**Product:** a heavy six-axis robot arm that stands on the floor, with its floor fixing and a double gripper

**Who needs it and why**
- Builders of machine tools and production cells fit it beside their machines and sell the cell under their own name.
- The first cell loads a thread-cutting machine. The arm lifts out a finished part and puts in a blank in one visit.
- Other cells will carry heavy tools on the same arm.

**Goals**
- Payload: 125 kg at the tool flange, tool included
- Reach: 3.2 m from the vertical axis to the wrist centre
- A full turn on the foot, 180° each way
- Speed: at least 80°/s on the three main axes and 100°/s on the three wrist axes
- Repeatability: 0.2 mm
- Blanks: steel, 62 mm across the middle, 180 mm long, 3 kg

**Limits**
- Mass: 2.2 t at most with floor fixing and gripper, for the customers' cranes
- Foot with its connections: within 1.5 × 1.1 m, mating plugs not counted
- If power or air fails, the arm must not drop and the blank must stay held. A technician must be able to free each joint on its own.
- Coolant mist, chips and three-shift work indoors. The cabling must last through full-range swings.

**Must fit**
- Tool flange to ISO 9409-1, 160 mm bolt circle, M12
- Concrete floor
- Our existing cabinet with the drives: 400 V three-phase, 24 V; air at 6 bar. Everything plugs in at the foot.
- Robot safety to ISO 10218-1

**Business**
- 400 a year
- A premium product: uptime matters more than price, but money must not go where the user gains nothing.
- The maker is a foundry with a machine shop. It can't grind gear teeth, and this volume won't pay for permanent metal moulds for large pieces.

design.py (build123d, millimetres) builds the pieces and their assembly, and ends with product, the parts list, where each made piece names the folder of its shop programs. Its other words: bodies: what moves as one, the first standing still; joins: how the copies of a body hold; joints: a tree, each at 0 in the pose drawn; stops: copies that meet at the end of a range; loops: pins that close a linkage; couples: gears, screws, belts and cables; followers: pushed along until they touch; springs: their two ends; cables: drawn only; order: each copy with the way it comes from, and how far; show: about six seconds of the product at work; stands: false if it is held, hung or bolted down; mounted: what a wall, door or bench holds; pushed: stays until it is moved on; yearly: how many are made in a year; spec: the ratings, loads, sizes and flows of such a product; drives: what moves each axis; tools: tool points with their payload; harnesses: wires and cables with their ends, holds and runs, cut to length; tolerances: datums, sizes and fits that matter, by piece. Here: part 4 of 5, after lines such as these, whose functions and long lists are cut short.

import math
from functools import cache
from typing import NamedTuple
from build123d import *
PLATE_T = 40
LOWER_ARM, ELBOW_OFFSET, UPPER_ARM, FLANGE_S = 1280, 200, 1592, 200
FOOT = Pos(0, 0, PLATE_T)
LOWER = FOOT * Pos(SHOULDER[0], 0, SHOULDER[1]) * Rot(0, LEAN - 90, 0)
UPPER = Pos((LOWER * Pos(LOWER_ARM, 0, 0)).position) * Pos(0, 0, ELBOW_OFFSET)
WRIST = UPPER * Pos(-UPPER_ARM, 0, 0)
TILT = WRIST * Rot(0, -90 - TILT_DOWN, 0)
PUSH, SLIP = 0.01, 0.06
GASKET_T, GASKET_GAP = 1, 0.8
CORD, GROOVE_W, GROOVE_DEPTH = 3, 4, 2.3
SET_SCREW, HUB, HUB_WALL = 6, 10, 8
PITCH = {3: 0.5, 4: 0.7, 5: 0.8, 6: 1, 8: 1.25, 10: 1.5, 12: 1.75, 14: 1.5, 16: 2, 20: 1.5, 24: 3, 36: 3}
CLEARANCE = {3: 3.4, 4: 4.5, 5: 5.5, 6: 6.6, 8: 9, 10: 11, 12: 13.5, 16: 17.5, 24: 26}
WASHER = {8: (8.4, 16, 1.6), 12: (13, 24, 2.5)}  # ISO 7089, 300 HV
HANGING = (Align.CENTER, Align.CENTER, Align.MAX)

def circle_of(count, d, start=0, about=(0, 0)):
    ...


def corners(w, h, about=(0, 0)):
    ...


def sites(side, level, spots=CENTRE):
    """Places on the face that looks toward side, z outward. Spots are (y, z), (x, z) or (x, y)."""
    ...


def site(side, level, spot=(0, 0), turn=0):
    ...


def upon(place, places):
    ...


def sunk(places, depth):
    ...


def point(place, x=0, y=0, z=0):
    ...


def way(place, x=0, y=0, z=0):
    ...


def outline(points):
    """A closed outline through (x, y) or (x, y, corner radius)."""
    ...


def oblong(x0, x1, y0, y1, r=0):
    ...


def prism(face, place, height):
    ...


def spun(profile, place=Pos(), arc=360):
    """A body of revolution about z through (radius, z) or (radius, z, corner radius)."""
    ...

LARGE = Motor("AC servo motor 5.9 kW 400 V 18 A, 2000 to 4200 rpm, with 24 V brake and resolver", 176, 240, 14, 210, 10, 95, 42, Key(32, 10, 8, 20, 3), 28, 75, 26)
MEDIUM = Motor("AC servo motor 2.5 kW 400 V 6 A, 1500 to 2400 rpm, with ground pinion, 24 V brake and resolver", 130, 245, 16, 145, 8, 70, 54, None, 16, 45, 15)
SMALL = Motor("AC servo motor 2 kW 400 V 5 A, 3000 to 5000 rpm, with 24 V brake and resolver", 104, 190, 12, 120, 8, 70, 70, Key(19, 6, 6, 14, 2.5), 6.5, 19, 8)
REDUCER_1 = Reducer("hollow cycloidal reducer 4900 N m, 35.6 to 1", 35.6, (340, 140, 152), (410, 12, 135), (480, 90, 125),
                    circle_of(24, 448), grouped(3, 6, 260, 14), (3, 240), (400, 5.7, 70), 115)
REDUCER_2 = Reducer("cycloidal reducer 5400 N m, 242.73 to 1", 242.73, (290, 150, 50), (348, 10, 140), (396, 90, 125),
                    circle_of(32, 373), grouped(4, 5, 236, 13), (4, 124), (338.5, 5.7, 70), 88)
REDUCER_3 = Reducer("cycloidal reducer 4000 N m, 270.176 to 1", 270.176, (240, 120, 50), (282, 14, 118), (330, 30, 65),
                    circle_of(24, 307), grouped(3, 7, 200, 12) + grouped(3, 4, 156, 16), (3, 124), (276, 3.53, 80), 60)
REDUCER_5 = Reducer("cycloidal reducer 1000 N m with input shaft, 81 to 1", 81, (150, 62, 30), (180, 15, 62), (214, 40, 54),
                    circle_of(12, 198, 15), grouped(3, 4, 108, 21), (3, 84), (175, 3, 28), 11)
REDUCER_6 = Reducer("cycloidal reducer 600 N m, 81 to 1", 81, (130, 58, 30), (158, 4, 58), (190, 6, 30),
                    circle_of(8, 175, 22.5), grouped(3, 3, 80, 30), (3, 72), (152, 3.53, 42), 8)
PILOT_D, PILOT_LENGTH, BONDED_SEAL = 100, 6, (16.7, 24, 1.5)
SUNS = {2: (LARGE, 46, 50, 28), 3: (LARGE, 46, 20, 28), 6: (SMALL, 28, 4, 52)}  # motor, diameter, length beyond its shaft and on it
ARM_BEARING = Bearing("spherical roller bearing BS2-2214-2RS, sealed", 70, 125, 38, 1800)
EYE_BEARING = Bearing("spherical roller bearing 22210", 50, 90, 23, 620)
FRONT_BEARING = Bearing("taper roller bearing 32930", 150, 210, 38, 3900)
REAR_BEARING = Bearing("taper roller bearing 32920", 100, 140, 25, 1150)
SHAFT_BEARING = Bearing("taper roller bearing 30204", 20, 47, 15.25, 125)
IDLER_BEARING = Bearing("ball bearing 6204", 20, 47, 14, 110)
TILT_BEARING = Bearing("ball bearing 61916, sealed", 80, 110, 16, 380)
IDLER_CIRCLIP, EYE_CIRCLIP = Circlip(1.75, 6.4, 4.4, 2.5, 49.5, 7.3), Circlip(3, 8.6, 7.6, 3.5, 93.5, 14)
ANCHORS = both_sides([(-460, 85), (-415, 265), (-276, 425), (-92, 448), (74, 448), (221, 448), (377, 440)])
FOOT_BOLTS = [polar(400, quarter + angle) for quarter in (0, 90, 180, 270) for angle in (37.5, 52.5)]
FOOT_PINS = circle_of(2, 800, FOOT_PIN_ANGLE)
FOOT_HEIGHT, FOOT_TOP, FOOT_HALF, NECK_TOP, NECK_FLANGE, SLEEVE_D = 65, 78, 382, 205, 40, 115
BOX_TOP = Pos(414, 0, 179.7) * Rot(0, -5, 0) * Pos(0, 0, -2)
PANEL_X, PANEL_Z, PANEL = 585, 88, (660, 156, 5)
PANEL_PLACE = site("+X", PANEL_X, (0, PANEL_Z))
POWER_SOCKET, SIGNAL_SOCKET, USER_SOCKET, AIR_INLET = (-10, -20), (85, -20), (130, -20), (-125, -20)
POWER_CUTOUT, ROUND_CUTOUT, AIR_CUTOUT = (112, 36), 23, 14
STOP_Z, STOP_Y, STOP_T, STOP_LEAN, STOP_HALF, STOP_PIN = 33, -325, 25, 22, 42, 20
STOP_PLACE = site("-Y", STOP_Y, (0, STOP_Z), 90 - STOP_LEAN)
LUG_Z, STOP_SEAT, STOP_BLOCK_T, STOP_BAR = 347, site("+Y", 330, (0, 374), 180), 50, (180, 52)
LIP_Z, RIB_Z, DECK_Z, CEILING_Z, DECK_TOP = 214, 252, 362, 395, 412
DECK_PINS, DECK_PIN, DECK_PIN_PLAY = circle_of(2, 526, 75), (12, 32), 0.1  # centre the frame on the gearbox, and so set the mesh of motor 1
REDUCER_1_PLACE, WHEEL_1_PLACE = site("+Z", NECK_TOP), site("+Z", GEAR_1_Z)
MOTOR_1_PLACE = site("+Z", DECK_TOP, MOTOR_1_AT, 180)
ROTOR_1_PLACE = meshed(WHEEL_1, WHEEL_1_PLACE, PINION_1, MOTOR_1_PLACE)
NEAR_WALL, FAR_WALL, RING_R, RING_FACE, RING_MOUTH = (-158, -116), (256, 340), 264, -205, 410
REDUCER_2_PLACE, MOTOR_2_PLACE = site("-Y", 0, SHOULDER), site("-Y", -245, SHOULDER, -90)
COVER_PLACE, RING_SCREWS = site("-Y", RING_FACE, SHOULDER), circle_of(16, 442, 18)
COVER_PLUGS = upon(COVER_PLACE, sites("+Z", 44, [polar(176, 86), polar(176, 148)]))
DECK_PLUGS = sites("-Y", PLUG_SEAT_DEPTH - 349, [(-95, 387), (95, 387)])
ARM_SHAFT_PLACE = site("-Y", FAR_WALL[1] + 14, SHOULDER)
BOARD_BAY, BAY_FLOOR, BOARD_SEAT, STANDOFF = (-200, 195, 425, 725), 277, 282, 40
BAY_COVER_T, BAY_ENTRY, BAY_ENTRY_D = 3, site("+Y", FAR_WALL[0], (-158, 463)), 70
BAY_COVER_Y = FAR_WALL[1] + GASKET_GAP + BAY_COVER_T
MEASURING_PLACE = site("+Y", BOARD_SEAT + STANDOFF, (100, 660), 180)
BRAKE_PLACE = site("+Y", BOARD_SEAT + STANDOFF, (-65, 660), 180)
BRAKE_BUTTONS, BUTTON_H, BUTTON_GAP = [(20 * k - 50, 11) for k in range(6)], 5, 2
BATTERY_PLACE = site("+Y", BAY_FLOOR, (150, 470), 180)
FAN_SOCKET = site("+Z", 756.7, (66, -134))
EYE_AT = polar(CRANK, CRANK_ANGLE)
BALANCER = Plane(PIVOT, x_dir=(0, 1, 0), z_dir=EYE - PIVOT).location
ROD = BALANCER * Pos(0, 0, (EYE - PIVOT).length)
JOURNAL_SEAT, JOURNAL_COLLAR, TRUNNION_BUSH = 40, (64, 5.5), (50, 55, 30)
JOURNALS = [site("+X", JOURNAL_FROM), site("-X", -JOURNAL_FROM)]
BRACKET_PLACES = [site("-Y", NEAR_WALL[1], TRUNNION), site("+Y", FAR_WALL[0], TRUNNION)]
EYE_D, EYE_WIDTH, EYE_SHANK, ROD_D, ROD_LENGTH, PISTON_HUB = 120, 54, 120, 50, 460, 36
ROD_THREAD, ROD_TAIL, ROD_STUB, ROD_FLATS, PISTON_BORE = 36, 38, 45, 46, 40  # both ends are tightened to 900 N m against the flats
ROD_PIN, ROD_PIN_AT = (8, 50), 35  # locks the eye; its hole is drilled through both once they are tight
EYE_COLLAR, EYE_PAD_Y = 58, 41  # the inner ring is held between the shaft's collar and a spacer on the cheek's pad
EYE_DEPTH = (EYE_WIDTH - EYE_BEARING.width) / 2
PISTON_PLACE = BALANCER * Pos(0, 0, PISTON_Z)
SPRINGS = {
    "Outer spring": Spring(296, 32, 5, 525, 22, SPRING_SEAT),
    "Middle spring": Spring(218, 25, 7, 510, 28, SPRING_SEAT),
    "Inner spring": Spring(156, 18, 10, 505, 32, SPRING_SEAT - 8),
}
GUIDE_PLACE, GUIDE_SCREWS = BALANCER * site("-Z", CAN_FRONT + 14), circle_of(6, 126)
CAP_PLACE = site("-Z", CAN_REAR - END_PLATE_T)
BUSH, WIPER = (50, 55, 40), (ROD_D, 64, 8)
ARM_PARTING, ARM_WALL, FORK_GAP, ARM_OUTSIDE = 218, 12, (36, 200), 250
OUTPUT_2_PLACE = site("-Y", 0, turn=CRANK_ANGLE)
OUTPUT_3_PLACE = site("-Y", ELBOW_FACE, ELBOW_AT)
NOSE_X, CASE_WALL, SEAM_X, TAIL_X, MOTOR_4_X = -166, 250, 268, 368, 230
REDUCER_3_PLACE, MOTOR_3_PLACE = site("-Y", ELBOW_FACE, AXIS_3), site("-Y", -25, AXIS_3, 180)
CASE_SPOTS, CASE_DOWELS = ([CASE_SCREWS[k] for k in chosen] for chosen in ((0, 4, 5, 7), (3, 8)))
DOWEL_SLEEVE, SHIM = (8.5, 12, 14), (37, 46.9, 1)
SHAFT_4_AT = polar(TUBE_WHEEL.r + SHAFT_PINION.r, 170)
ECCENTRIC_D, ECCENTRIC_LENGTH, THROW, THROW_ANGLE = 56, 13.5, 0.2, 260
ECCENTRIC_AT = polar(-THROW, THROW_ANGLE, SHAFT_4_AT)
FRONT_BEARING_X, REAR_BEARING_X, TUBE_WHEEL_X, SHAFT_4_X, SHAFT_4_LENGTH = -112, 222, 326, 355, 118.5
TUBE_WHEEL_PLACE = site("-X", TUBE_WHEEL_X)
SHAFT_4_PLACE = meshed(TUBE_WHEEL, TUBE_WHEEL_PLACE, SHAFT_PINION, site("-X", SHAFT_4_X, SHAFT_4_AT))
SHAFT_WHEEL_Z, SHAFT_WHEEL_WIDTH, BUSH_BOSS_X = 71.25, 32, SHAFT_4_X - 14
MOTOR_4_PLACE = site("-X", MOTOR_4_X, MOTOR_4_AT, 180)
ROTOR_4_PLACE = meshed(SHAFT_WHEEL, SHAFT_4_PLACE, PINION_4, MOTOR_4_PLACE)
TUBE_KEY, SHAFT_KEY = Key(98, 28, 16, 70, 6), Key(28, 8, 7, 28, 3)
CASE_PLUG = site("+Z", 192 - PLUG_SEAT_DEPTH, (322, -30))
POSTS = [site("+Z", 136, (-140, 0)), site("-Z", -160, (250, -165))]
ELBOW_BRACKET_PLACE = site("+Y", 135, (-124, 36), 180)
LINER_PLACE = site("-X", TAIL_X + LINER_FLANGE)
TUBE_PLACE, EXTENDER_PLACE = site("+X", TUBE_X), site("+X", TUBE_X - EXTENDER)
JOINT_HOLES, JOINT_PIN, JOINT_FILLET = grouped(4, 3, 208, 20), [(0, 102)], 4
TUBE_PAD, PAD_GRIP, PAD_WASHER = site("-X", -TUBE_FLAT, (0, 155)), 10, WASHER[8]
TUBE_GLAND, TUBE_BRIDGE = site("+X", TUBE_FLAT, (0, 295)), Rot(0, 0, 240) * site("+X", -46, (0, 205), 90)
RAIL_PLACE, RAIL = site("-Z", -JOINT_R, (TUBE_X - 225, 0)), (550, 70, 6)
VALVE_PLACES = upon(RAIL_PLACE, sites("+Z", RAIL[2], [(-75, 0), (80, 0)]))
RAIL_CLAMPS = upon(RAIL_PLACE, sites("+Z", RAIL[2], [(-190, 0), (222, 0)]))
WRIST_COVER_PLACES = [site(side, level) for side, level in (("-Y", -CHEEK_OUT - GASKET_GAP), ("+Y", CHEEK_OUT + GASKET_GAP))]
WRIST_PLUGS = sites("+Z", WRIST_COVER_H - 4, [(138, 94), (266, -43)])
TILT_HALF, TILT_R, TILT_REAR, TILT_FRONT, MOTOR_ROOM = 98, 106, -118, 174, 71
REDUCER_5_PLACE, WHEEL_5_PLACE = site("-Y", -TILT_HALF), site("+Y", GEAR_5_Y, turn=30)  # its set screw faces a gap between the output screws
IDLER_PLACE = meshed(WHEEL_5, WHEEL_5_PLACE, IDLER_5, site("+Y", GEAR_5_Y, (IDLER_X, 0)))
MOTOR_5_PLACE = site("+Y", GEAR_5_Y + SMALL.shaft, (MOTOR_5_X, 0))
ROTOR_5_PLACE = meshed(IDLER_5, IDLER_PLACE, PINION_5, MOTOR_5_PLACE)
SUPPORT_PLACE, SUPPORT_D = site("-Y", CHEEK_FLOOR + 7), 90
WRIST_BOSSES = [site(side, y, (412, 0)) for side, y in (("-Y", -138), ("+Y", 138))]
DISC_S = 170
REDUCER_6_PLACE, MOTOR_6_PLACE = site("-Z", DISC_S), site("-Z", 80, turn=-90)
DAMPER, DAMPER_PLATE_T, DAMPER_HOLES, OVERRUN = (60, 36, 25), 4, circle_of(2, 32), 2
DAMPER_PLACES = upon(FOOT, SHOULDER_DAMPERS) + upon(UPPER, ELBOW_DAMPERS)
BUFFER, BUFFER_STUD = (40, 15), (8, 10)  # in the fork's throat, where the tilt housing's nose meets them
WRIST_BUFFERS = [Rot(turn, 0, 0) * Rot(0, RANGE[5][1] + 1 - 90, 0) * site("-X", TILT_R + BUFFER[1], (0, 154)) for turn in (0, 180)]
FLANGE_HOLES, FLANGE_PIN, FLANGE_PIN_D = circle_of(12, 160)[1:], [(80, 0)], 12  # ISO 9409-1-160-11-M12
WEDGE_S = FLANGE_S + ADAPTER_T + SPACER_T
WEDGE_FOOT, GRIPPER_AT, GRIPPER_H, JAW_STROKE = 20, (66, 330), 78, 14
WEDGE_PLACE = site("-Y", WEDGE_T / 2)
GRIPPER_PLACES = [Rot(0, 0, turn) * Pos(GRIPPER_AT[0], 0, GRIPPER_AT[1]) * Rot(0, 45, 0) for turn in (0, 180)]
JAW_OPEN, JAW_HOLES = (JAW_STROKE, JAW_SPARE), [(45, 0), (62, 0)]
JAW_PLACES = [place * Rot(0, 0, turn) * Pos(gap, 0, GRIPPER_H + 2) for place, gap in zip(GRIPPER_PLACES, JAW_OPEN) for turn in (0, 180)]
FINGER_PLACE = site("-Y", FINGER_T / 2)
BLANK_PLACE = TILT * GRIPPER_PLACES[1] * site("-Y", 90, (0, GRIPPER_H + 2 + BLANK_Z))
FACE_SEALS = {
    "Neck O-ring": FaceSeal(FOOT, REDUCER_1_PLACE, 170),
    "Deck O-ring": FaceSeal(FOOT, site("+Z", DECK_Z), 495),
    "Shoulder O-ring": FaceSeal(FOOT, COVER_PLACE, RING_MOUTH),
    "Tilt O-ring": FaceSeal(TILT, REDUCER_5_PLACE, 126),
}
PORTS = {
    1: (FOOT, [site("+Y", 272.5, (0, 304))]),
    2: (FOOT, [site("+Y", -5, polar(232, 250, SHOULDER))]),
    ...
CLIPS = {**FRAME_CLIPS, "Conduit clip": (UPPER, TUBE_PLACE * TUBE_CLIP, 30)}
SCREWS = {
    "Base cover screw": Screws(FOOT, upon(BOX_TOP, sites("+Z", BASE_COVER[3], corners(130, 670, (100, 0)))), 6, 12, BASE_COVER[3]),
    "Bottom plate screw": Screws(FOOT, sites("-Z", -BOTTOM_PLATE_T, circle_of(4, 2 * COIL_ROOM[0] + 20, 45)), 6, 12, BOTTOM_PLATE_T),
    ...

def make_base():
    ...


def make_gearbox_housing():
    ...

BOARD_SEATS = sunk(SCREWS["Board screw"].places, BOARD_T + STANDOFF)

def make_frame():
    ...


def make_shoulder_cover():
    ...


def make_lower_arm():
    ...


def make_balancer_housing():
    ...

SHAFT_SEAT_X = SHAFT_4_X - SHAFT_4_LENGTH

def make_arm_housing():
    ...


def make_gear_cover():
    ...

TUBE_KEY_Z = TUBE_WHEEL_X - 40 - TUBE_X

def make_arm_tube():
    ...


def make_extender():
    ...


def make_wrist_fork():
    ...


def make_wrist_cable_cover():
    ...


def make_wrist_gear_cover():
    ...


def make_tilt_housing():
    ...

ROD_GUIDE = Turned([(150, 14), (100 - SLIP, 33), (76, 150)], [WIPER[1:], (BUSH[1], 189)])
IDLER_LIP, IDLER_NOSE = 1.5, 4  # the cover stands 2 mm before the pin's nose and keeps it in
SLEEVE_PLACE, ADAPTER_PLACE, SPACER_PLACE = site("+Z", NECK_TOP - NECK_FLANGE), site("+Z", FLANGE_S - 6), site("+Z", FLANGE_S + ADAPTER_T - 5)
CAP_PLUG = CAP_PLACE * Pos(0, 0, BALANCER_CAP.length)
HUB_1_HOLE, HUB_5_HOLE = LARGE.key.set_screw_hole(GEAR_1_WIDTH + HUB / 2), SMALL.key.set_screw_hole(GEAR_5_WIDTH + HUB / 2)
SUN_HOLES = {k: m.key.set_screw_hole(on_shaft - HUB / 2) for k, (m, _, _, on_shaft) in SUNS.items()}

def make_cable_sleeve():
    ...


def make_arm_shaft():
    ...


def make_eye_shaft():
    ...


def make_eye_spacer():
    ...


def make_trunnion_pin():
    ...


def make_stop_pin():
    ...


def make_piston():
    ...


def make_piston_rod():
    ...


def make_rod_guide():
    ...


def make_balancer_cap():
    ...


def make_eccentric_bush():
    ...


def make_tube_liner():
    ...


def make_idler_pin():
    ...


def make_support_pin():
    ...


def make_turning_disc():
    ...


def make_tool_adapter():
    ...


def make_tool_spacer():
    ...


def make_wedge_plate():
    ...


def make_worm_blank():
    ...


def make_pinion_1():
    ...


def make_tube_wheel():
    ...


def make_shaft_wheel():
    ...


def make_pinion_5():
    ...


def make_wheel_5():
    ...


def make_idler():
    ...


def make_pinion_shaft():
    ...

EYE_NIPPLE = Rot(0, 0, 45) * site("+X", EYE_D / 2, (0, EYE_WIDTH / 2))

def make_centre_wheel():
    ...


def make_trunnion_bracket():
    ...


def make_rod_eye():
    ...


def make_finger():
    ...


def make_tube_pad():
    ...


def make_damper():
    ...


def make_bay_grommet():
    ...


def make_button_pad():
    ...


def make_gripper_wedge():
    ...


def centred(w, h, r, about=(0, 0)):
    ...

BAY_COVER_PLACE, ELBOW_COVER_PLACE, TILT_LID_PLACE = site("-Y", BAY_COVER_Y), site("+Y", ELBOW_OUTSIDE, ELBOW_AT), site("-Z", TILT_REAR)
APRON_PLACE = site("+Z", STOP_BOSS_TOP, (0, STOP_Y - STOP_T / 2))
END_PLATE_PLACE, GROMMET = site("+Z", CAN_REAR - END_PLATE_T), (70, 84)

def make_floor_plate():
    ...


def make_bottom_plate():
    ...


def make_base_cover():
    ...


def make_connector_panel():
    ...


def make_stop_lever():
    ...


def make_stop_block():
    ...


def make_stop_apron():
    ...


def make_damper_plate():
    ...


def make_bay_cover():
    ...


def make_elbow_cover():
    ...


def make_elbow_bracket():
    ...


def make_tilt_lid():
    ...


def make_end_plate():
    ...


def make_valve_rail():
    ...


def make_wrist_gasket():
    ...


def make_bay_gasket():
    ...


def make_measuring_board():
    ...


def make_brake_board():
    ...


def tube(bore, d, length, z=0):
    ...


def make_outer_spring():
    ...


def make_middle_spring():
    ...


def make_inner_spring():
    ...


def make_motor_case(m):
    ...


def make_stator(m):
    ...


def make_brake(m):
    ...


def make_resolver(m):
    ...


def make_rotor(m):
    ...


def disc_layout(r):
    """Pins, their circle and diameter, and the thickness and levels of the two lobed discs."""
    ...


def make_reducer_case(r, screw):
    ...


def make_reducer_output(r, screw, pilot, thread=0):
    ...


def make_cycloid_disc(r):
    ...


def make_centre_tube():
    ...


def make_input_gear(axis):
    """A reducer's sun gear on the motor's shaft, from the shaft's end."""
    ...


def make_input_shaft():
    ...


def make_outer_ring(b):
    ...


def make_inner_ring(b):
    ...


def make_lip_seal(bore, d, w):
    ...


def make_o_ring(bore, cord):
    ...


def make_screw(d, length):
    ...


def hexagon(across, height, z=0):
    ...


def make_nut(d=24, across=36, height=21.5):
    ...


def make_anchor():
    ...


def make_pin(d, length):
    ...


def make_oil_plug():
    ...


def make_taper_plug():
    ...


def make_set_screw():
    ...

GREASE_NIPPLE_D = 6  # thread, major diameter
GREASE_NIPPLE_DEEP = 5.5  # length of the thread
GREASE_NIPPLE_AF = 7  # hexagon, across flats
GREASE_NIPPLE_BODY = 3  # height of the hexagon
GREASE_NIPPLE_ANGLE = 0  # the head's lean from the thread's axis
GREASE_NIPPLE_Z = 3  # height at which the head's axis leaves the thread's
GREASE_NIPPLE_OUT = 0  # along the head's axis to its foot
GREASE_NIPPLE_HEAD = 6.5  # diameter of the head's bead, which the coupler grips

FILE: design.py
def make_grease_nipple_nipple():
    lean = math.radians(GREASE_NIPPLE_ANGLE)
    along = (math.sin(lean), 0, math.cos(lean))
    with BuildPart() as nipple:
        Cylinder(GREASE_NIPPLE_D / 2, GREASE_NIPPLE_DEEP, align=(Align.CENTER, Align.CENTER, Align.MAX))
        chamfer(nipple.edges().group_by(Axis.Z)[0], 0.6)
        with BuildSketch():
            RegularPolygon(GREASE_NIPPLE_AF / 2, 6, major_radius=False, rotation=30)  # a flat faces +x
        extrude(amount=GREASE_NIPPLE_BODY)
        with BuildSketch(Plane(origin=(0, 0, GREASE_NIPPLE_Z), x_dir=(along[2], 0, -along[0]), z_dir=(0, -1, 0))):  # half the head
            f = GREASE_NIPPLE_OUT
            Polygon((0, 0), (3, 0), (3, f), (2.45, f + 1.4), (2.45, f + 2.8), (GREASE_NIPPLE_HEAD / 2, f + 3.8), (GREASE_NIPPLE_HEAD / 2, f + 4.9), (1.6, f + 7.5), (0, f + 7.5), align=None)
        revolve(axis=Axis((0, 0, GREASE_NIPPLE_Z), along))
        with Locations(Plane(origin=(0, 0, GREASE_NIPPLE_Z), x_dir=(along[2], 0, -along[0]), z_dir=along).offset(GREASE_NIPPLE_OUT + 7.5)):
            Cylinder(1, 1, mode=Mode.SUBTRACT)
            with Locations((0, 0, -0.9)):
                Sphere(0.9)  # the ball that closes it
        with Locations((0, 0, -GREASE_NIPPLE_DEEP)):
            Cylinder(1.25, GREASE_NIPPLE_DEEP + GREASE_NIPPLE_Z, align=(Align.CENTER, Align.CENTER, Align.MIN), mode=Mode.SUBTRACT)
    return nipple.part


EXTERNAL_CIRCLIP_T = 1.2  # ring thickness
EXTERNAL_CIRCLIP_LUG = 4  # height of the lugs, across the ring
EXTERNAL_CIRCLIP_B = 2.6  # ring's width opposite the gap
EXTERNAL_CIRCLIP_HOLE = 2  # plier holes
EXTERNAL_CIRCLIP_WIDE = 4  # width of a lug, along the ring
EXTERNAL_CIRCLIP_GROOVE = 19  # groove diameter
EXTERNAL_CIRCLIP_GAP = 3.6  # gap between the lugs, fitted


def make_external_circlip_ring():
    inner = EXTERNAL_CIRCLIP_GROOVE / 2  # it sits on the groove's floor
    across = EXTERNAL_CIRCLIP_GAP / 2 + EXTERNAL_CIRCLIP_WIDE / 2  # from the middle to a plier hole
    with BuildPart() as ring:
        with BuildSketch() as flat:
            with Locations((0, 0.2 * EXTERNAL_CIRCLIP_B)):
                Circle(inner + 0.8 * EXTERNAL_CIRCLIP_B)  # off centre: the ring thins towards its lugs
            with Locations((-across, -0.6 * inner), (across, -0.6 * inner)):
                Rectangle(EXTERNAL_CIRCLIP_WIDE, inner + EXTERNAL_CIRCLIP_LUG, align=(Align.CENTER, Align.MAX))
            Circle(inner + EXTERNAL_CIRCLIP_LUG, mode=Mode.INTERSECT)
            Circle(inner, mode=Mode.SUBTRACT)
            Rectangle(EXTERNAL_CIRCLIP_GAP, inner + 2 * EXTERNAL_CIRCLIP_LUG, align=(Align.CENTER, Align.MAX), mode=Mode.SUBTRACT)
            fillet(flat.vertices(), 0.15 * EXTERNAL_CIRCLIP_B)
            down = math.sqrt((inner + EXTERNAL_CIRCLIP_LUG - EXTERNAL_CIRCLIP_HOLE) ** 2 - across**2)
            with Locations((-across, -down), (across, -down)):
                Circle(EXTERNAL_CIRCLIP_HOLE / 2, mode=Mode.SUBTRACT)  # for the pliers
        extrude(amount=EXTERNAL_CIRCLIP_T)
    return ring.part


def make_internal_circlip_ring(c):
    outer = c.groove / 2  # it presses on the groove's floor
    reach, across = outer - c.lug + c.hole, c.gap / 2 + c.hole  # a plier hole from the middle of the ring, and of the gap
    turn = math.asin(across / reach)
    with BuildPart() as ring:
        with BuildSketch() as flat:
            Circle(outer + c.b)
            with Locations((0, -0.2 * c.b)):
                Circle(outer - 0.8 * c.b, mode=Mode.SUBTRACT)  # off centre: the ring thins towards its lugs
            with Locations(Location((0, 0, 0), (0, 0, math.degrees(turn)))):
                with Locations((-c.gap / 4, -outer)):
                    Rectangle(2 * c.hole + c.gap / 2, 2 * c.lug)
            mirror(about=Plane.YZ)
            Circle(outer, mode=Mode.INTERSECT)
            Rectangle(c.gap, 2 * outer, align=(Align.CENTER, Align.MAX), mode=Mode.SUBTRACT)
            fillet(flat.vertices(), 0.2 * c.b)
            with Locations(*[(side * across, -reach * math.cos(turn)) for side in (-1, 1)]):
                Circle(c.hole / 2, mode=Mode.SUBTRACT)  # for the pliers
        extrude(amount=c.t)
    return ring.part


def make_piston_nut():
    with BuildPart() as nut:
        add([make_nut(ROD_THREAD, 55, 29), spun([(ROD_THREAD / 2, 28), (26, 28), (26, 33), (23, 36), (ROD_THREAD / 2, 36)])])
    return nut.part


def make_lock_nut():
    with BuildPart() as nut:
        add(spun([(47.5, 0), (56, 0), (62.5, 4), (62.5, 20), (47.5, 20)]))
        with PolarLocations(62.5, 4):
            Box(8, 10, 44, mode=Mode.SUBTRACT)
    return nut.part


def make_standoff(d, across, length, stud):
    with BuildPart() as standoff:
        add([hexagon(across, length), tube(0, d, stud, -stud)])
        add(tube(0, d, 2.5 * d, length - 2.5 * d), mode=Mode.SUBTRACT)
    return standoff.part


def make_tie_post(length):
    with BuildPart() as post:
        add([hexagon(19, length), tube(0, 10, 12, -12)])
        add(site("+X", -15, (0, length - 33)) * tube(0, 9, 30), mode=Mode.SUBTRACT)
    return post.part


def clip_centre(d):
    return -d / 2 - 10, 0, d / 2 + 3


def make_p_clip(d):
    x, _, z = clip_centre(d)
    across = site("-Y", 8, (x, z))
    with BuildPart() as clip:
        add([across * tube(d, d + 5.9, 16), prism(oblong(x, 8, -7.5, 7.5, 2), Pos(), 2)])
        Cylinder(3.2, 6, mode=Mode.SUBTRACT)
    return clip.part


def make_buffer():
    (d, height), (stud, length) = BUFFER, BUFFER_STUD
    return spun([(0, -length), (stud / 2, -length), (stud / 2, 0), (d / 2, 0), (d / 2, height, 2), (0, height)])


def make_grommet():
    bore, hole = GROMMET[0] / 2, GROMMET[1] / 2
    return spun([(bore, -5, 5), (hole + 2, -5, 1), (hole + 2, 0), (hole, 0), (hole, 5), (hole + 6, 5), (hole + 6, 10, 3), (bore, 10, 5)])


def make_power_socket():
    with BuildPart() as socket:
        add([prism(centred(140, 45, 4), Pos(), 5), prism(centred(120, 43, 5), Pos(), 28), prism(centred(110, 34, 3), Pos(0, 0, -20), 20)])
        add(prism(centred(110, 34, 3), Pos(0, 0, 14), 14), mode=Mode.SUBTRACT)
        with Locations(corners(130, 32)):
            Cylinder(CLEARANCE[4] / 2, 12, mode=Mode.SUBTRACT)
    return socket.part


def make_round_socket():
    with BuildPart() as socket:
        add([prism(centred(32, 32, 3), Pos(), 3), tube(0, ROUND_CUTOUT - 0.5, 24, -16), tube(19, 23, 20, 3)])
        with Locations(corners(24, 24)):
            Cylinder(CLEARANCE[3] / 2, 8, mode=Mode.SUBTRACT)
    return socket.part


def make_fan_socket():
    with BuildPart() as socket:
        add([tube(0, 12, 24, -10), hexagon(17, 4)])
    return socket.part


def make_gland():
    with BuildPart() as gland:
        add([tube(0, 20, 9, -9), hexagon(27, 6), spun([(0, 6), (13, 6), (13, 26, 5), (0, 26)])])
        Cylinder(6.5, 60, mode=Mode.SUBTRACT)
    return gland.part


def make_hose_coupling():
    with BuildPart() as coupling:
        add(prism(centred(64, 40, 4), Pos(), 22))
        with Locations(circle_of(2, 30)):
            Cylinder(CLEARANCE[5] / 2, 60, mode=Mode.SUBTRACT)
    return coupling.part


def make_regulator():
    upright = site("+Y", 0, (0, 165))
    with BuildPart() as regulator:
        add([prism(centred(76, 26, 6), Pos(), 5), tube(0, AIR_CUTOUT - 1, 20, -20), tube(0, 21, 150), prism(centred(46, 46, 6), upright * Pos(0, 0, -24), 62),
             upright * tube(0, 40, 80, 38), upright * tube(0, 34, 34, 118)])
        with Locations(circle_of(2, 64)):
            Cylinder(CLEARANCE[4] / 2, 12, mode=Mode.SUBTRACT)
    return regulator.part


def make_battery():
    with BuildPart() as pack:
        add([prism(centred(68, 30, 4), Pos(), 3), prism(centred(40, 66, 8), Pos(), 58)])
        with Locations(circle_of(2, 56)):
            Cylinder(CLEARANCE[4] / 2, 8, mode=Mode.SUBTRACT)
    return pack.part


def make_valve():
    with BuildPart() as valve:
        add([prism(centred(44, 44, 3), Pos(), 34), prism(centred(72, 36, 3), Pos(0, 0, 2), 30)])
        with Locations(circle_of(2, 30)):
            Cylinder(CLEARANCE[4] / 2, 80, mode=Mode.SUBTRACT)
    return valve.part


RAIL_CLAMP_BORE, RAIL_CLAMP_Z = 30, 34


def make_rail_clamp():
    with BuildPart() as clamp:
        add(prism(centred(18, 58, 4), Pos(), 54))
        add(site("+X", -10, (0, RAIL_CLAMP_Z)) * tube(0, RAIL_CLAMP_BORE, 20), mode=Mode.SUBTRACT)
        with Locations(circle_of(2, 44, 90)):
            Cylinder(CLEARANCE[6] / 2, 120, mode=Mode.SUBTRACT)
    return clamp.part


def jaw_guide(play):
    """The T-slot in which the jaws run, seen along them, from the jaws' top."""
    half = [(13 + play, 0), (13 + play, -12 + play), (18 + play, -12 + play), (18 + play, -24 - play)]
    return outline([*half, *((-y, z) for y, z in half[::-1])])


def make_gripper_body():
    with BuildPart() as body:
        add(prism(outline([(-50, 0), (50, 0), (50, 34, 4), (96, 50, 4), (96, GRIPPER_H), (-96, GRIPPER_H), (-96, 50, 4), (-50, 34, 4)]), site("-Y", 36), 72))
        add(prism(jaw_guide(0.04), site("+X", -78 - JAW_STROKE, (0, GRIPPER_H + 2)), 2 * (78 + JAW_STROKE)), mode=Mode.SUBTRACT)
        with Locations(*[(*p, GRIPPER_H) for p in corners(70, 54)]):
            CounterBoreHole(CLEARANCE[8] / 2, 7, GRIPPER_H - 40)
    return body.part


def make_gripper_jaw():
    with BuildPart() as jaw:
        add([prism(jaw_guide(0), site("+X", 22), 56), prism(oblong(-20.5, 24, 0.5, 12), Pos(0, 0, -24), 10)])
        with Locations(JAW_HOLES):
            Cylinder(4, 15, align=HANGING, mode=Mode.SUBTRACT)
    return jaw.part


def fitted(name):
    screws = SCREWS[name]
    return [screws.link * place * make_screw(screws.d, screws.length) for place in sunk(screws.places, -screws.washer)]


def washers(name):
    screws = SCREWS[name]
    washer = tube(*WASHER[screws.d])
    return [screws.link * place * washer for place in screws.places]


def repeated(piece, places, axes):
    return [places[k] * piece for k in axes]


def cycloid_discs(reducer, place):
    lobed = make_cycloid_disc(reducer)
    return [place * Pos(0, 0, z + 0.4) * lobed for z in disc_layout(reducer)[4]]


def fitted_clip(name):
    link, place, d = CLIPS[name]
    return link * place * make_p_clip(d)


def seals(name):
    size, places = SEALS[name]
    return [place * make_lip_seal(*size) for place in places]


def face_ring(name):
    link, place, bore = FACE_SEALS[name]
    return link * place * Pos(0, 0, -GROOVE_DEPTH / 2) * make_o_ring(bore, CORD)


# ================================================================ Assembly
MOTORS = {1: FOOT * MOTOR_1_PLACE, 2: FOOT * MOTOR_2_PLACE, 3: UPPER * MOTOR_3_PLACE, 4: UPPER * MOTOR_4_PLACE, 5: WRIST * MOTOR_5_PLACE, 6: TILT * MOTOR_6_PLACE}
ROTORS = {**MOTORS, 1: FOOT * ROTOR_1_PLACE, 4: UPPER * ROTOR_4_PLACE, 5: WRIST * ROTOR_5_PLACE}
REDUCERS = {1: FOOT * REDUCER_1_PLACE, 2: FOOT * REDUCER_2_PLACE, 3: UPPER * REDUCER_3_PLACE, 5: WRIST * REDUCER_5_PLACE, 6: TILT * REDUCER_6_PLACE}
OUTPUTS = {**REDUCERS, 2: LOWER * OUTPUT_2_PLACE, 3: LOWER * OUTPUT_3_PLACE, 5: TILT * REDUCER_5_PLACE}
EYE_PLACE = ROD * site("+X", -EYE_WIDTH / 2)
ECCENTRIC_PLACES = [site("+X", SHAFT_SEAT_X, ECCENTRIC_AT, THROW_ANGLE), site("-X", SHAFT_4_X + SHIM[2], ECCENTRIC_AT, -THROW_ANGLE)]

BEARINGS = {
    "Arm bearing": (ARM_BEARING, [LOWER * site("-Y", ARM_OUTSIDE)]),
    "Eye bearing": (EYE_BEARING, [ROD * site("+X", -EYE_BEARING.width / 2)]),
    "Front bearing": (FRONT_BEARING, [UPPER * site("-X", FRONT_BEARING_X)]),
    "Rear bearing": (REAR_BEARING, [UPPER * site("+X", REAR_BEARING_X)]),
    "Shaft bearing": (SHAFT_BEARING, [UPPER * site("+X", SHAFT_SEAT_X, SHAFT_4_AT), UPPER * site("-X", SHAFT_4_X, SHAFT_4_AT)]),
    "Idler bearing": (IDLER_BEARING, [WRIST * IDLER_PLACE * Pos(0, 0, IDLER_LIP)]),
    "Tilt bearing": (TILT_BEARING, [WRIST * site("-Y", TILT_HALF)]),
}
SEALS = {
    "Deck seal": ((SLEEVE_D, 140, 12), [FOOT * site("-Z", CEILING_Z + 12)]),
    "Eye seal": ((EYE_COLLAR, 90, 10), [EYE_PLACE * site("-Z", EYE_WIDTH - 2)]),
    "Spacer seal": ((EYE_COLLAR, 80, 8), [EYE_PLACE * site("+Z", 1)]),
    "Nose seal": ((190, 220, 15), [UPPER * site("+X", NOSE_X)]),
    "Tail seal": ((90, 110, 12), [UPPER * site("-X", TAIL_X - 1)]),
}
OIL_PLUGS = [*upon(FOOT, DECK_PLUGS + COVER_PLUGS), BALANCER * CAP_PLUG, UPPER * CASE_PLUG, *upon(WRIST * WRIST_COVER_PLACES[0], WRIST_PLUGS)]
TAPER_PLUGS = [link * place for k, (link, places) in PORTS.items() for place in sunk(places, 5 * (k == 6))]
HUBS = {  # place, set screw's hole
    "Pinion 1": (ROTORS[1] * Pos(0, 0, -LARGE.shaft), HUB_1_HOLE),
    "Pinion 5": (ROTORS[5] * Pos(0, 0, -SMALL.shaft), HUB_5_HOLE),
    "Wheel 5": (WRIST * WHEEL_5_PLACE, HUB_5_HOLE),
    **{f"Reducer {k} sun": (ROTORS[k] * Pos(0, 0, -SUNS[k][0].shaft), hole) for k, hole in SUN_HOLES.items()},
}
SET_SCREWS = {name: place * hole.places[0] * Pos(0, 0, SET_SCREW - HUB_WALL - PUSH / 2) for name, (place, hole) in HUBS.items()}
SPRING_PLACES = {name: PISTON_PLACE * Pos(0, 0, spring.step) for name, spring in SPRINGS.items()}
BUTTON_PAD_PLACE = FOOT * site("-Y", BAY_COVER_Y - BAY_COVER_T, point(BRAKE_PLACE, 0, BRAKE_BUTTONS[0][1])[::2])

if __name__ == "__main__":
    anchor, stud, foot_pin, washer, nut = make_anchor(), make_pin(24, 160), make_pin(12, 50), tube(25, 44, 4), make_nut()
    round_socket, standoff, dowel, plug = make_round_socket(), make_standoff(3, 5.5, STANDOFF, 6), make_pin(10, 24), make_oil_plug()
    bracket, bush, damper, gasket = make_trunnion_bracket(), tube(*BUSH), make_damper(), make_wrist_gasket()
    valve, rail_clamp, gripper, jaw, finger = make_valve(), make_rail_clamp(), make_gripper_body(), make_gripper_jaw(), make_finger()
    large_ring, small_ring = make_o_ring(LARGE.spigot - 5, 3), make_o_ring(SMALL.spigot - 5, 3)
    assembly = Compound(children=[
        Pos() * make_floor_plate(),  # Floor plate-1
        *[place * anchor for place in sites("+Z", PLATE_T, ANCHORS)],  # Anchor
        *[place * stud for place in sites("+Z", 4, FOOT_BOLTS)],  # Foot stud
        *[place * foot_pin for place in sites("+Z", PLATE_T - 20, FOOT_PINS)],  # Foot pin
        *[FOOT * place * washer for place in sites("+Z", FOOT_HEIGHT, FOOT_BOLTS)],  # Foot washer
        *[FOOT * place * nut for place in sites("+Z", FOOT_HEIGHT + 4, FOOT_BOLTS)],  # Foot nut
        FOOT * make_base(),  # Base-1
        FOOT * BOX_TOP * make_base_cover(),  # Base cover-1
        FOOT * site("-Z", 0) * make_bottom_plate(),  # Bottom plate-1
        FOOT * PANEL_PLACE * make_connector_panel(),  # Connector panel-1
        FOOT * STOP_PLACE * make_stop_lever(),  # Stop lever-1
        FOOT * APRON_PLACE * make_stop_apron(),  # Stop apron-1
        FOOT * SLEEVE_PLACE * make_cable_sleeve(),  # Cable sleeve-1
        FOOT * PANEL_PLACE * Pos(*POWER_SOCKET, PANEL[2]) * make_power_socket(),  # Power socket-1
        FOOT * PANEL_PLACE * Pos(*AIR_INLET, PANEL[2]) * make_regulator(),  # Regulator-1
        FOOT * make_gearbox_housing(),  # Gearbox housing-1
        *[FOOT * place * make_pin(*DECK_PIN) for place in sites("+Z", DECK_Z - DECK_PIN[1] / 2, DECK_PINS)],  # Deck pin
        FOOT * REDUCER_1_PLACE * make_centre_tube(),  # Centre tube-1
        FOOT * WHEEL_1_PLACE * make_centre_wheel(),  # Centre wheel-1
        HUBS["Pinion 1"][0] * make_pinion_1(),  # Pinion 1-1
        FOOT * make_frame(),  # Frame-1
        FOOT * STOP_SEAT * make_stop_block(),  # Stop block-1
        FOOT * COVER_PLACE * make_shoulder_cover(),  # Shoulder cover-1
        FOOT * ARM_SHAFT_PLACE * make_arm_shaft(),  # Arm shaft-1
        FOOT * BAY_COVER_PLACE * make_bay_cover(),  # Bay cover-1
        FOOT * site("-Y", FAR_WALL[1] + GASKET_T) * make_bay_gasket(),  # Bay gasket-1
        FOOT * BAY_ENTRY * Pos(0, 0, -3) * make_bay_grommet(),  # Bay grommet-1
        BUTTON_PAD_PLACE * make_button_pad(),  # Button pad-1
        FOOT * MEASURING_PLACE * make_measuring_board(),  # Measuring board-1
        FOOT * BRAKE_PLACE * make_brake_board(),  # Brake board-1
        FOOT * BATTERY_PLACE * make_battery(),  # Battery-1
        FOOT * FAN_SOCKET * make_fan_socket(),  # Fan socket-1
        BALANCER * make_balancer_housing(),  # Balancer housing-1
        BALANCER * END_PLATE_PLACE * make_end_plate(),  # End plate-1
        BALANCER * CAP_PLACE * make_balancer_cap(),  # Balancer cap-1
        GUIDE_PLACE * make_rod_guide(),  # Rod guide-1
        SPRING_PLACES["Outer spring"] * make_outer_spring(),  # Outer spring-1
        SPRING_PLACES["Middle spring"] * make_middle_spring(),  # Middle spring-1
        SPRING_PLACES["Inner spring"] * make_inner_spring(),  # Inner spring-1
        PISTON_PLACE * make_piston(),  # Piston-1
        PISTON_PLACE * Pos(0, 0, -ROD_TAIL) * make_piston_rod(),  # Piston rod-1
        EYE_PLACE * make_rod_eye(),  # Rod eye-1
        EYE_PLACE * Pos(0, ROD_PIN_AT - EYE_SHANK, (EYE_WIDTH - ROD_PIN[1]) / 2) * tube(5, *ROD_PIN),  # Rod pin-1
        EYE_PLACE * Pos(0, 0, EYE_WIDTH - EYE_DEPTH) * make_internal_circlip_ring(EYE_CIRCLIP),  # Eye circlip-1
        LOWER * site("+Y", EYE_PAD_Y, EYE_AT) * make_eye_spacer(),  # Eye spacer-1
        EYE_PLACE * EYE_NIPPLE * make_grease_nipple_nipple(),  # Grease nipple-1
        LOWER * make_lower_arm(),  # Lower arm-1
        LOWER * site("-Y", ARM_OUTSIDE, EYE_AT) * make_eye_shaft(),  # Eye shaft-1
        *[LOWER * ELBOW_COVER_PLACE * Rot(0, 0, turn) * make_elbow_cover() for turn in (0, 180)],  # Elbow cover
        LOWER * ELBOW_COVER_PLACE * make_grommet(),  # Grommet-1
        UPPER * make_arm_housing(),  # Arm housing-1
        UPPER * make_gear_cover(),  # Gear cover-1
        *[UPPER * place * make_eccentric_bush() for place in ECCENTRIC_PLACES],  # Eccentric bush
        UPPER * LINER_PLACE * make_tube_liner(),  # Tube liner-1
        *washers("Gear cover screw"),  # Gear cover washer
        *washers("Tube screw"),  # Tube washer
        *washers("Extender screw"),  # Extender washer
        *[UPPER * place * tube(*DOWEL_SLEEVE) for place in sites("+X", SEAM_X - 8, CASE_DOWELS)],  # Dowel sleeve
        UPPER * site("+X", SHAFT_4_X, SHAFT_4_AT) * tube(*SHIM),  # Bearing shim-1
        UPPER * ELBOW_BRACKET_PLACE * make_elbow_bracket(),  # Elbow bracket-1
        UPPER * SHAFT_4_PLACE * make_pinion_shaft(),  # Pinion shaft-1
        UPPER * SHAFT_4_PLACE * Pos(0, 0, SHAFT_WHEEL_Z) * make_shaft_wheel(),  # Shaft wheel-1
        UPPER * TUBE_WHEEL_PLACE * make_tube_wheel(),  # Tube wheel-1
        UPPER * site("+X", TUBE_WHEEL_X) * make_lock_nut(),  # Lock nut-1
        UPPER * TUBE_PLACE * make_arm_tube(),  # Arm tube-1
        UPPER * TUBE_PLACE * TUBE_PAD * make_tube_pad(),  # Tube pad-1
        UPPER * TUBE_PLACE * TUBE_PAD * Pos(0, 0, PAD_GRIP) * tube(*PAD_WASHER),  # Pad washer-1
        UPPER * EXTENDER_PLACE * make_extender(),  # Extender-1
        UPPER * RAIL_PLACE * make_valve_rail(),  # Valve rail-1
        WRIST * make_wrist_fork(),  # Wrist fork-1
        WRIST * WRIST_COVER_PLACES[0] * make_wrist_gear_cover(),  # Wrist gear cover-1
        WRIST * WRIST_COVER_PLACES[1] * make_wrist_cable_cover(),  # Wrist cable cover-1
        HUBS["Pinion 5"][0] * make_pinion_5(),  # Pinion 5-1
        WRIST * IDLER_PLACE * make_idler(),  # Idler-1
        WRIST * IDLER_PLACE * Pos(0, 0, -IDLER_NOSE) * make_idler_pin(),  # Idler pin-1
        WRIST * IDLER_PLACE * site("-Z", IDLER_LIP) * make_external_circlip_ring(),  # Shaft circlip-1
        WRIST * IDLER_PLACE * site("+Z", IDLER_LIP + IDLER_BEARING.width) * make_internal_circlip_ring(IDLER_CIRCLIP),  # Bore circlip-1
        WRIST * WHEEL_5_PLACE * make_wheel_5(),  # Wheel 5-1
        WRIST * WHEEL_5_PLACE * make_input_shaft(),  # Input shaft-1
        WRIST * SUPPORT_PLACE * make_support_pin(),  # Support pin-1
        TILT * make_tilt_housing(),  # Tilt housing-1
        TILT * TILT_LID_PLACE * make_tilt_lid(),  # Tilt lid-1
        TILT * Pos(0, 0, DISC_S) * make_turning_disc(),  # Turning disc-1
        TILT * ADAPTER_PLACE * make_tool_adapter(),  # Tool adapter-1
        TILT * SPACER_PLACE * make_tool_spacer(),  # Tool spacer-1
        TILT * Pos(0, 0, WEDGE_S) * make_wedge_plate(),  # Wedge plate-1
        TILT * WEDGE_PLACE * make_gripper_wedge(),  # Gripper wedge-1
        BLANK_PLACE * make_worm_blank(),  # Worm blank-1
        *[FOOT * PANEL_PLACE * Pos(*at, PANEL[2]) * round_socket for at in (SIGNAL_SOCKET, USER_SOCKET)],  # Round socket
        FOOT * site("+Y", -380, (0, STOP_Z)) * make_stop_pin(),  # Stop pin-1
        *[FOOT * place * standoff for place in BOARD_SEATS],  # Standoff
        fitted_clip("Deck clip"),  # Deck clip-1
        fitted_clip("Shoulder clip"),  # Shoulder clip-1
        fitted_clip("Bay clip"),  # Bay clip-1
        fitted_clip("Fan clip"),  # Fan clip-1
        *[BALANCER * place * make_trunnion_pin() for place in sunk(JOURNALS, 30)],  # Trunnion pin
        *[FOOT * place * bracket for place in BRACKET_PLACES],  # Trunnion bracket
        *[FOOT * place * tube(*TRUNNION_BUSH) for place in sunk(BRACKET_PLACES, -6)],  # Trunnion bush
        *[GUIDE_PLACE * Pos(0, 0, z) * bush for z in (8, ROD_GUIDE.length - BUSH[2])],  # Guide bush
        PISTON_PLACE * site("-Z", 0) * make_piston_nut(),  # Piston nut-1
        *[place * damper for place in sunk(DAMPER_PLACES, -DAMPER_PLATE_T)],  # Damper
        *[place * make_damper_plate() for place in DAMPER_PLACES],  # Damper plate
        *[WRIST * place * make_buffer() for place in WRIST_BUFFERS],  # Wrist buffer
        UPPER * POSTS[0] * make_tie_post(42),  # Top post-1
        UPPER * POSTS[1] * Rot(0, 0, 90) * make_tie_post(65),  # Rear post-1
        UPPER * TUBE_PLACE * TUBE_KEY.solid(TUBE_KEY_Z),  # Tube key-1
        UPPER * SHAFT_4_PLACE * SHAFT_KEY.solid(SHAFT_WHEEL_Z + SHAFT_WHEEL_WIDTH / 2),  # Shaft key-1
        *[UPPER * place * Pos(*JOINT_PIN[0], -12) * dowel for place in (TUBE_PLACE, EXTENDER_PLACE)],  # Arm dowel
        TILT * Pos(*FLANGE_PIN[0], FLANGE_S - 12) * make_pin(FLANGE_PIN_D, 24),  # Flange dowel-1
        UPPER * TUBE_PLACE * TUBE_GLAND * make_gland(),  # Gland-1
        fitted_clip("Conduit clip"),  # Conduit clip-1
        WRIST * WRIST_BOSSES[1] * make_hose_coupling(),  # Hose coupling-1
        *[UPPER * place * valve for place in VALVE_PLACES],  # Valve
        *[UPPER * place * rail_clamp for place in RAIL_CLAMPS],  # Rail clamp
        *[WRIST * place * gasket for place in sunk(WRIST_COVER_PLACES, GASKET_GAP)],  # Wrist gasket
        *[TILT * place * gripper for place in GRIPPER_PLACES],  # Gripper
        *[TILT * place * jaw for place in JAW_PLACES],  # Gripper jaw
        *[TILT * place * FINGER_PLACE * finger for place in JAW_PLACES],  # Finger
        *[place * plug for place in OIL_PLUGS],  # Oil plug
        *[place * make_taper_plug() for place in TAPER_PLUGS],  # Taper plug
        *repeated(make_motor_case(LARGE), MOTORS, (1, 2, 3)),  # Large motor
        *repeated(make_stator(LARGE), MOTORS, (1, 2, 3)),  # Large stator
        *repeated(make_brake(LARGE), MOTORS, (1, 2, 3)),  # Large brake
        *repeated(make_resolver(LARGE), MOTORS, (1, 2, 3)),  # Large resolver
        *repeated(make_rotor(LARGE), ROTORS, (1, 2, 3)),  # Large rotor
        *repeated(make_motor_case(MEDIUM), MOTORS, (4,)),  # Medium motor
        *repeated(make_stator(MEDIUM), MOTORS, (4,)),  # Medium stator
        *repeated(make_brake(MEDIUM), MOTORS, (4,)),  # Medium brake
        *repeated(make_resolver(MEDIUM), MOTORS, (4,)),  # Medium resolver
        *repeated(make_rotor(MEDIUM), ROTORS, (4,)),  # Medium rotor
        *repeated(make_motor_case(SMALL), MOTORS, (5, 6)),  # Small motor
        *repeated(make_stator(SMALL), MOTORS, (5, 6)),  # Small stator
        *repeated(make_brake(SMALL), MOTORS, (5, 6)),  # Small brake
        *repeated(make_resolver(SMALL), MOTORS, (5, 6)),  # Small resolver
        *repeated(make_rotor(SMALL), ROTORS, (5, 6)),  # Small rotor
        *[MOTORS[k] * Pos(0, 0, -4.1) * large_ring for k in (1, 2, 3)],  # Large motor O-ring
        *[MOTORS[k] * Pos(0, 0, -4.1) * small_ring for k in (4, 5, 6)],  # Small motor O-ring
        REDUCERS[1] * make_reducer_case(REDUCER_1, 12),  # Reducer 1 case-1
        OUTPUTS[1] * make_reducer_output(REDUCER_1, 16, 0, 32),  # Reducer 1 output-1
        *cycloid_discs(REDUCER_1, OUTPUTS[1]),  # Reducer 1 disc
        REDUCERS[1] * Pos(0, 0, REDUCER_1.seal[2]) * make_o_ring(*REDUCER_1.seal[:2]),  # Reducer 1 O-ring-1
        REDUCERS[2] * make_reducer_case(REDUCER_2, 12),  # Reducer 2 case-1
        OUTPUTS[2] * make_reducer_output(REDUCER_2, 16, PILOT_D),  # Reducer 2 output-1
        *cycloid_discs(REDUCER_2, OUTPUTS[2]),  # Reducer 2 disc
        REDUCERS[2] * Pos(0, 0, REDUCER_2.seal[2]) * make_o_ring(*REDUCER_2.seal[:2]),  # Reducer 2 O-ring-1
        REDUCERS[3] * make_reducer_case(REDUCER_3, 12),  # Reducer 3 case-1
        OUTPUTS[3] * make_reducer_output(REDUCER_3, 12, PILOT_D, 26),  # Reducer 3 output-1
        *cycloid_discs(REDUCER_3, OUTPUTS[3]),  # Reducer 3 disc
        REDUCERS[3] * Pos(0, 0, REDUCER_3.seal[2]) * make_o_ring(*REDUCER_3.seal[:2]),  # Reducer 3 O-ring-1
        REDUCERS[5] * make_reducer_case(REDUCER_5, 8),  # Reducer 5 case-1
        OUTPUTS[5] * make_reducer_output(REDUCER_5, 10, 60),  # Reducer 5 output-1
        *cycloid_discs(REDUCER_5, OUTPUTS[5]),  # Reducer 5 disc
        REDUCERS[5] * Pos(0, 0, REDUCER_5.seal[2]) * make_o_ring(*REDUCER_5.seal[:2]),  # Reducer 5 O-ring-1
        REDUCERS[6] * make_reducer_case(REDUCER_6, 8),  # Reducer 6 case-1
        OUTPUTS[6] * make_reducer_output(REDUCER_6, 10, 44, 16),  # Reducer 6 output-1
        *cycloid_discs(REDUCER_6, OUTPUTS[6]),  # Reducer 6 disc
        REDUCERS[6] * Pos(0, 0, REDUCER_6.seal[2]) * make_o_ring(*REDUCER_6.seal[:2]),  # Reducer 6 O-ring-1
        HUBS["Reducer 2 sun"][0] * make_input_gear(2),  # Reducer 2 sun-1
        HUBS["Reducer 3 sun"][0] * make_input_gear(3),  # Reducer 3 sun-1
        HUBS["Reducer 6 sun"][0] * make_input_gear(6),  # Reducer 6 sun-1
        *[place * make_set_screw() for place in SET_SCREWS.values()],  # Set screw
        *[place * make_outer_ring(ARM_BEARING) for place in BEARINGS["Arm bearing"][1]],  # Arm bearing outer
        *[place * make_inner_ring(ARM_BEARING) for place in BEARINGS["Arm bearing"][1]],  # Arm bearing inner
        *[place * make_outer_ring(EYE_BEARING) for place in BEARINGS["Eye bearing"][1]],  # Eye bearing outer
        *[place * make_inner_ring(EYE_BEARING) for place in BEARINGS["Eye bearing"][1]],  # Eye bearing inner
        *[place * make_outer_ring(FRONT_BEARING) for place in BEARINGS["Front bearing"][1]],  # Front bearing outer
        *[place * make_inner_ring(FRONT_BEARING) for place in BEARINGS["Front bearing"][1]],  # Front bearing inner
        *[place * make_outer_ring(REAR_BEARING) for place in BEARINGS["Rear bearing"][1]],  # Rear bearing outer
        *[place * make_inner_ring(REAR_BEARING) for place in BEARINGS["Rear bearing"][1]],  # Rear bearing inner
        *[place * make_outer_ring(SHAFT_BEARING) for place in BEARINGS["Shaft bearing"][1]],  # Shaft bearing outer
        *[place * make_inner_ring(SHAFT_BEARING) for place in BEARINGS["Shaft bearing"][1]],  # Shaft bearing inner
        *[place * make_outer_ring(IDLER_BEARING) for place in BEARINGS["Idler bearing"][1]],  # Idler bearing outer
        *[place * make_inner_ring(IDLER_BEARING) for place in BEARINGS["Idler bearing"][1]],  # Idler bearing inner
        *[place * make_outer_ring(TILT_BEARING) for place in BEARINGS["Tilt bearing"][1]],  # Tilt bearing outer
        *[place * make_inner_ring(TILT_BEARING) for place in BEARINGS["Tilt bearing"][1]],  # Tilt bearing inner
        *seals("Deck seal"),  # Deck seal
        GUIDE_PLACE * make_lip_seal(*WIPER),  # Rod seal-1
        *seals("Eye seal"),  # Eye seal
        *seals("Spacer seal"),  # Spacer seal
        *seals("Nose seal"),  # Nose seal
        *seals("Tail seal"),  # Tail seal
        face_ring("Neck O-ring"),  # Neck O-ring-1
        face_ring("Deck O-ring"),  # Deck O-ring-1
        face_ring("Shoulder O-ring"),  # Shoulder O-ring-1
        face_ring("Tilt O-ring"),  # Tilt O-ring-1
        *[LOWER * place * tube(*BONDED_SEAL) for place in sunk(SCREWS["Reducer 2 output screw"].places, BONDED_SEAL[2])],  # Sealing washer
        *fitted("Base cover screw"),  # Base cover screw
        *fitted("Bottom plate screw"),  # Bottom plate screw
        *fitted("Panel screw"),  # Panel screw
        *fitted("Power socket screw"),  # Power socket screw
        *fitted("Round socket screw"),  # Round socket screw
        *fitted("Regulator screw"),  # Regulator screw
        *fitted("Earth screw"),  # Earth screw
        *fitted("Reducer 1 output screw"),  # Reducer 1 output screw
        *fitted("Reducer 1 case screw"),  # Reducer 1 case screw
        *fitted("Centre wheel screw"),  # Centre wheel screw
        *fitted("Gearbox screw"),  # Gearbox screw
        *fitted("Stop block screw"),  # Stop block screw
        *fitted("Motor 1 screw"),  # Motor 1 screw
        *fitted("Reducer 2 case screw"),  # Reducer 2 case screw
        *fitted("Reducer 2 output screw"),  # Reducer 2 output screw
        *fitted("Shoulder cover screw"),  # Shoulder cover screw
        *fitted("Motor 2 screw"),  # Motor 2 screw
        *fitted("Arm shaft screw"),  # Arm shaft screw
        *fitted("Bay cover screw"),  # Bay cover screw
        *fitted("Board screw"),  # Board screw
        *fitted("Battery screw"),  # Battery screw
        *fitted("Clip screw"),  # Clip screw
        *fitted("Trunnion screw"),  # Trunnion screw
        *fitted("Guide screw"),  # Guide screw
        *fitted("End plate screw"),  # End plate screw
        *fitted("Cap screw"),  # Cap screw
        *fitted("Shoulder damper screw"),  # Shoulder damper screw
        *fitted("Elbow damper screw"),  # Elbow damper screw
        *fitted("Liner screw"),  # Liner screw
        *fitted("Reducer 3 output screw"),  # Reducer 3 output screw
        *fitted("Elbow cover screw"),  # Elbow cover screw
        *fitted("Reducer 3 case screw"),  # Reducer 3 case screw
        *fitted("Motor 3 screw"),  # Motor 3 screw
        *fitted("Motor 4 screw"),  # Motor 4 screw
        *fitted("Gear cover screw"),  # Gear cover screw
        *fitted("Elbow bracket screw"),  # Elbow bracket screw
        *fitted("Tube screw"),  # Tube screw
        *fitted("Extender screw"),  # Extender screw
        *fitted("Tube pad screw"),  # Tube pad screw
        *fitted("Conduit clip screw"),  # Conduit clip screw
        *fitted("Rail screw"),  # Rail screw
        *fitted("Valve screw"),  # Valve screw
        *fitted("Rail clamp screw"),  # Rail clamp screw
        *fitted("Coupling screw"),  # Coupling screw
        *fitted("Reducer 5 case screw"),  # Reducer 5 case screw
        *fitted("Reducer 5 output screw"),  # Reducer 5 output screw
        *fitted("Motor 5 screw"),  # Motor 5 screw
        *fitted("Support pin screw"),  # Support pin screw
        *fitted("Gear side screw"),  # Gear side screw
        *fitted("Cable side screw"),  # Cable side screw
        *fitted("Motor 6 screw"),  # Motor 6 screw
        *fitted("Tilt lid screw"),  # Tilt lid screw
        *fitted("Reducer 6 case screw"),  # Reducer 6 case screw
        *fitted("Turning disc screw"),  # Turning disc screw
        *fitted("Adapter screw"),  # Adapter screw
        *fitted("Plate screw"),  # Plate screw
        *fitted("Wedge screw"),  # Wedge screw
        *fitted("Gripper screw"),  # Gripper screw
        *fitted("Finger screw"),  # Finger screw
    ])


# ================================================================ Product
UP, DOWN, NEAR, FAR, FRONT, REAR = [0, 0, 1], [0, 0, -1], [0, -1, 0], [0, 1, 0], [-1, 0, 0], [1, 0, 0]
ALONG_ROD, AGAINST_ROD, TOOL_WAY = way(BALANCER, z=1), way(BALANCER, z=-1), way(TILT, z=1)

ORANGE, GREY, DARK = "#ea7a34 paint", "#9a9c94 paint", "#3c3d3c paint"
IRON, ALLOY, STEEL, GEAR_STEEL, SHAFT_STEEL, BAR_ALLOY = "ductile iron", "aluminium A356", "mild steel S235", "case-hardening steel 16MnCr5", "alloy steel 42CrMo4", "aluminium 6061-T6"
STRONG_STEEL = "structural steel S355"
MOTOR_OF = {1: ("Large", 1), 2: ("Large", 2), 3: ("Large", 3), 4: ("Medium", 1), 5: ("Small", 1), 6: ("Small", 2)}
MOTOR_SIZES = {"Large": LARGE, "Medium": MEDIUM, "Small": SMALL}
REDUCER_SIZES = {1: REDUCER_1, 2: REDUCER_2, 3: REDUCER_3, 5: REDUCER_5, 6: REDUCER_6}
GRIPPER = "pneumatic cylinder gripper, a piston for each jaw, 6 bar 2 x 800 N, with springs that keep 2 x 250 N without air"


def copies(name, count=None):
    return [f"{name}-{k + 1}" for k in range(count or (len(SCREWS[name].places) if name in SCREWS else 1))]


def named(*names):
    """Copies by their own names, by their piece's name, or in lists."""
    return [c for n in names for c in (n if isinstance(n, list) else [n] if n.rpartition("-")[2].isdigit() else copies(n))]


def motor_part(axis, part):
    return "{0} {2}-{1}".format(*MOTOR_OF[axis], part)


def motor_ring(axis):
    return f"Large motor O-ring-{axis}" if axis < 4 else f"Small motor O-ring-{axis - 3}"


def motor(axis):
    return [motor_part(axis, part) for part in ("motor", "stator", "brake", "resolver")]


def case(axis):
    return named(f"Reducer {axis} case", f"Reducer {axis} O-ring", f"Reducer {axis} case screw")


def output(axis):
    return named(f"Reducer {axis} output", copies(f"Reducer {axis} disc", 2), f"Reducer {axis} output screw")


def hub(name):
    return named(name, f"Set screw-{list(HUBS).index(name) + 1}")


def washers_of(name):
    return copies(f"{name} washer", len(SCREWS[f"{name} screw"].places))


def dampers(*numbers):
    return [f"{name}-{k}" for k in numbers for name in ("Damper plate", "Damper")]


def made(material, finish, *names, **more):
    return {n: {"folder": n.lower().replace(" ", "_"), "material": material, "finish": finish, **more} for n in names}


def bought(name, finish, grams, material="steel", **more):
    return {"bought": name, "finish": finish, "material": material, "grams": round(grams), **more}


def female(d, spots, z0, z1, pitch=None):
    return [{"male": False, "d": d, "pitch": pitch or PITCH[d], "from": [*s, z0], "to": [*s, z1]} for s in spots]


def male(d, end, start=0):
    return [{"male": True, "d": d, "pitch": PITCH[d], "from": [0, 0, start], "to": [0, 0, end]}]


def hub_thread(place):
    return [{"male": False, "d": SET_SCREW, "pitch": PITCH[SET_SCREW], "from": point(place), "to": point(place, z=-HUB_WALL)}]


def put(what, direction, travel):
    return {"put": [what] if str(what).startswith("@") else named(what), "from": direction, "travel": travel}


def first(*what):
    return {"put": named(*what)}


def group(name, *steps):
    return {"group": name, "steps": list(steps)}


def screwed(*names, at_once=99):
    """One step for the screws that go in one way."""
    steps = {}
    for name in names:
        screws = SCREWS[name]
        for k, place in enumerate(screws.places):
            direction = way(screws.link * place, z=1)
            steps.setdefault((name, k // at_once, *direction), put([], direction, screws.length + 2))["put"].append(f"{name}-{k + 1}")
    return list(steps.values())


def flange_screwed(name):
    """The washers and screws behind a flange of the upper arm, three at a time."""
    return [*(put(washers_of(name)[k:k + 3], REAR, 15) for k in range(0, len(JOINT_HOLES), 3)), *screwed(f"{name} screw", at_once=3)]


def plugs(*numbers):
    return [put(f"Oil plug-{k}", way(OIL_PLUGS[k - 1], z=1), 25) for k in numbers]


def taper_plugs(*numbers):
    return [put(f"Taper plug-{k}", way(TAPER_PLUGS[k - 1], z=1), 25) for k in numbers]


def keyed(name):
    """A wheel pushed onto its shaft and key, and its set screw."""
    wheel, screw = hub(name)
    return [put(wheel, way(HUBS[name][0], z=-1), 60), put(screw, way(SET_SCREWS[name], z=1), 180)]


def damper_steps(k):
    (plate, block), out = dampers(k), way(DAMPER_PLACES[k - 1], z=1)
    return [group(f"damper {k}", first(plate), put(block, out, 10)), put(f"@damper {k}", out, 20)]


def laid_in(name):
    link, place, _ = FACE_SEALS[name]
    return put(name, way(link * place, z=1), 20)


def bearing(name, k=1):
    return [f"{name} bearing outer-{k}", f"{name} bearing inner-{k}"]


def motor_unit(axis, pinion=None):
    return group(f"motor {axis}", first(motor(axis), motor_part(axis, "rotor")), {"put": [motor_ring(axis)], "in_place": "opened"}, *(keyed(pinion) if pinion else []))


def reducer_unit(axis, *inputs):
    return group(f"reducer {axis}", first(f"Reducer {axis} case", f"Reducer {axis} output", copies(f"Reducer {axis} disc", 2), *inputs),
                 {"put": named(f"Reducer {axis} O-ring"), "in_place": "opened"})


def hinge(name, on, moves, place, axis=None, **more):
    return {"name": name, "type": "hinge", "on": on, "moves": moves, "at": point(place), "axis": axis or way(place, z=1), **more}
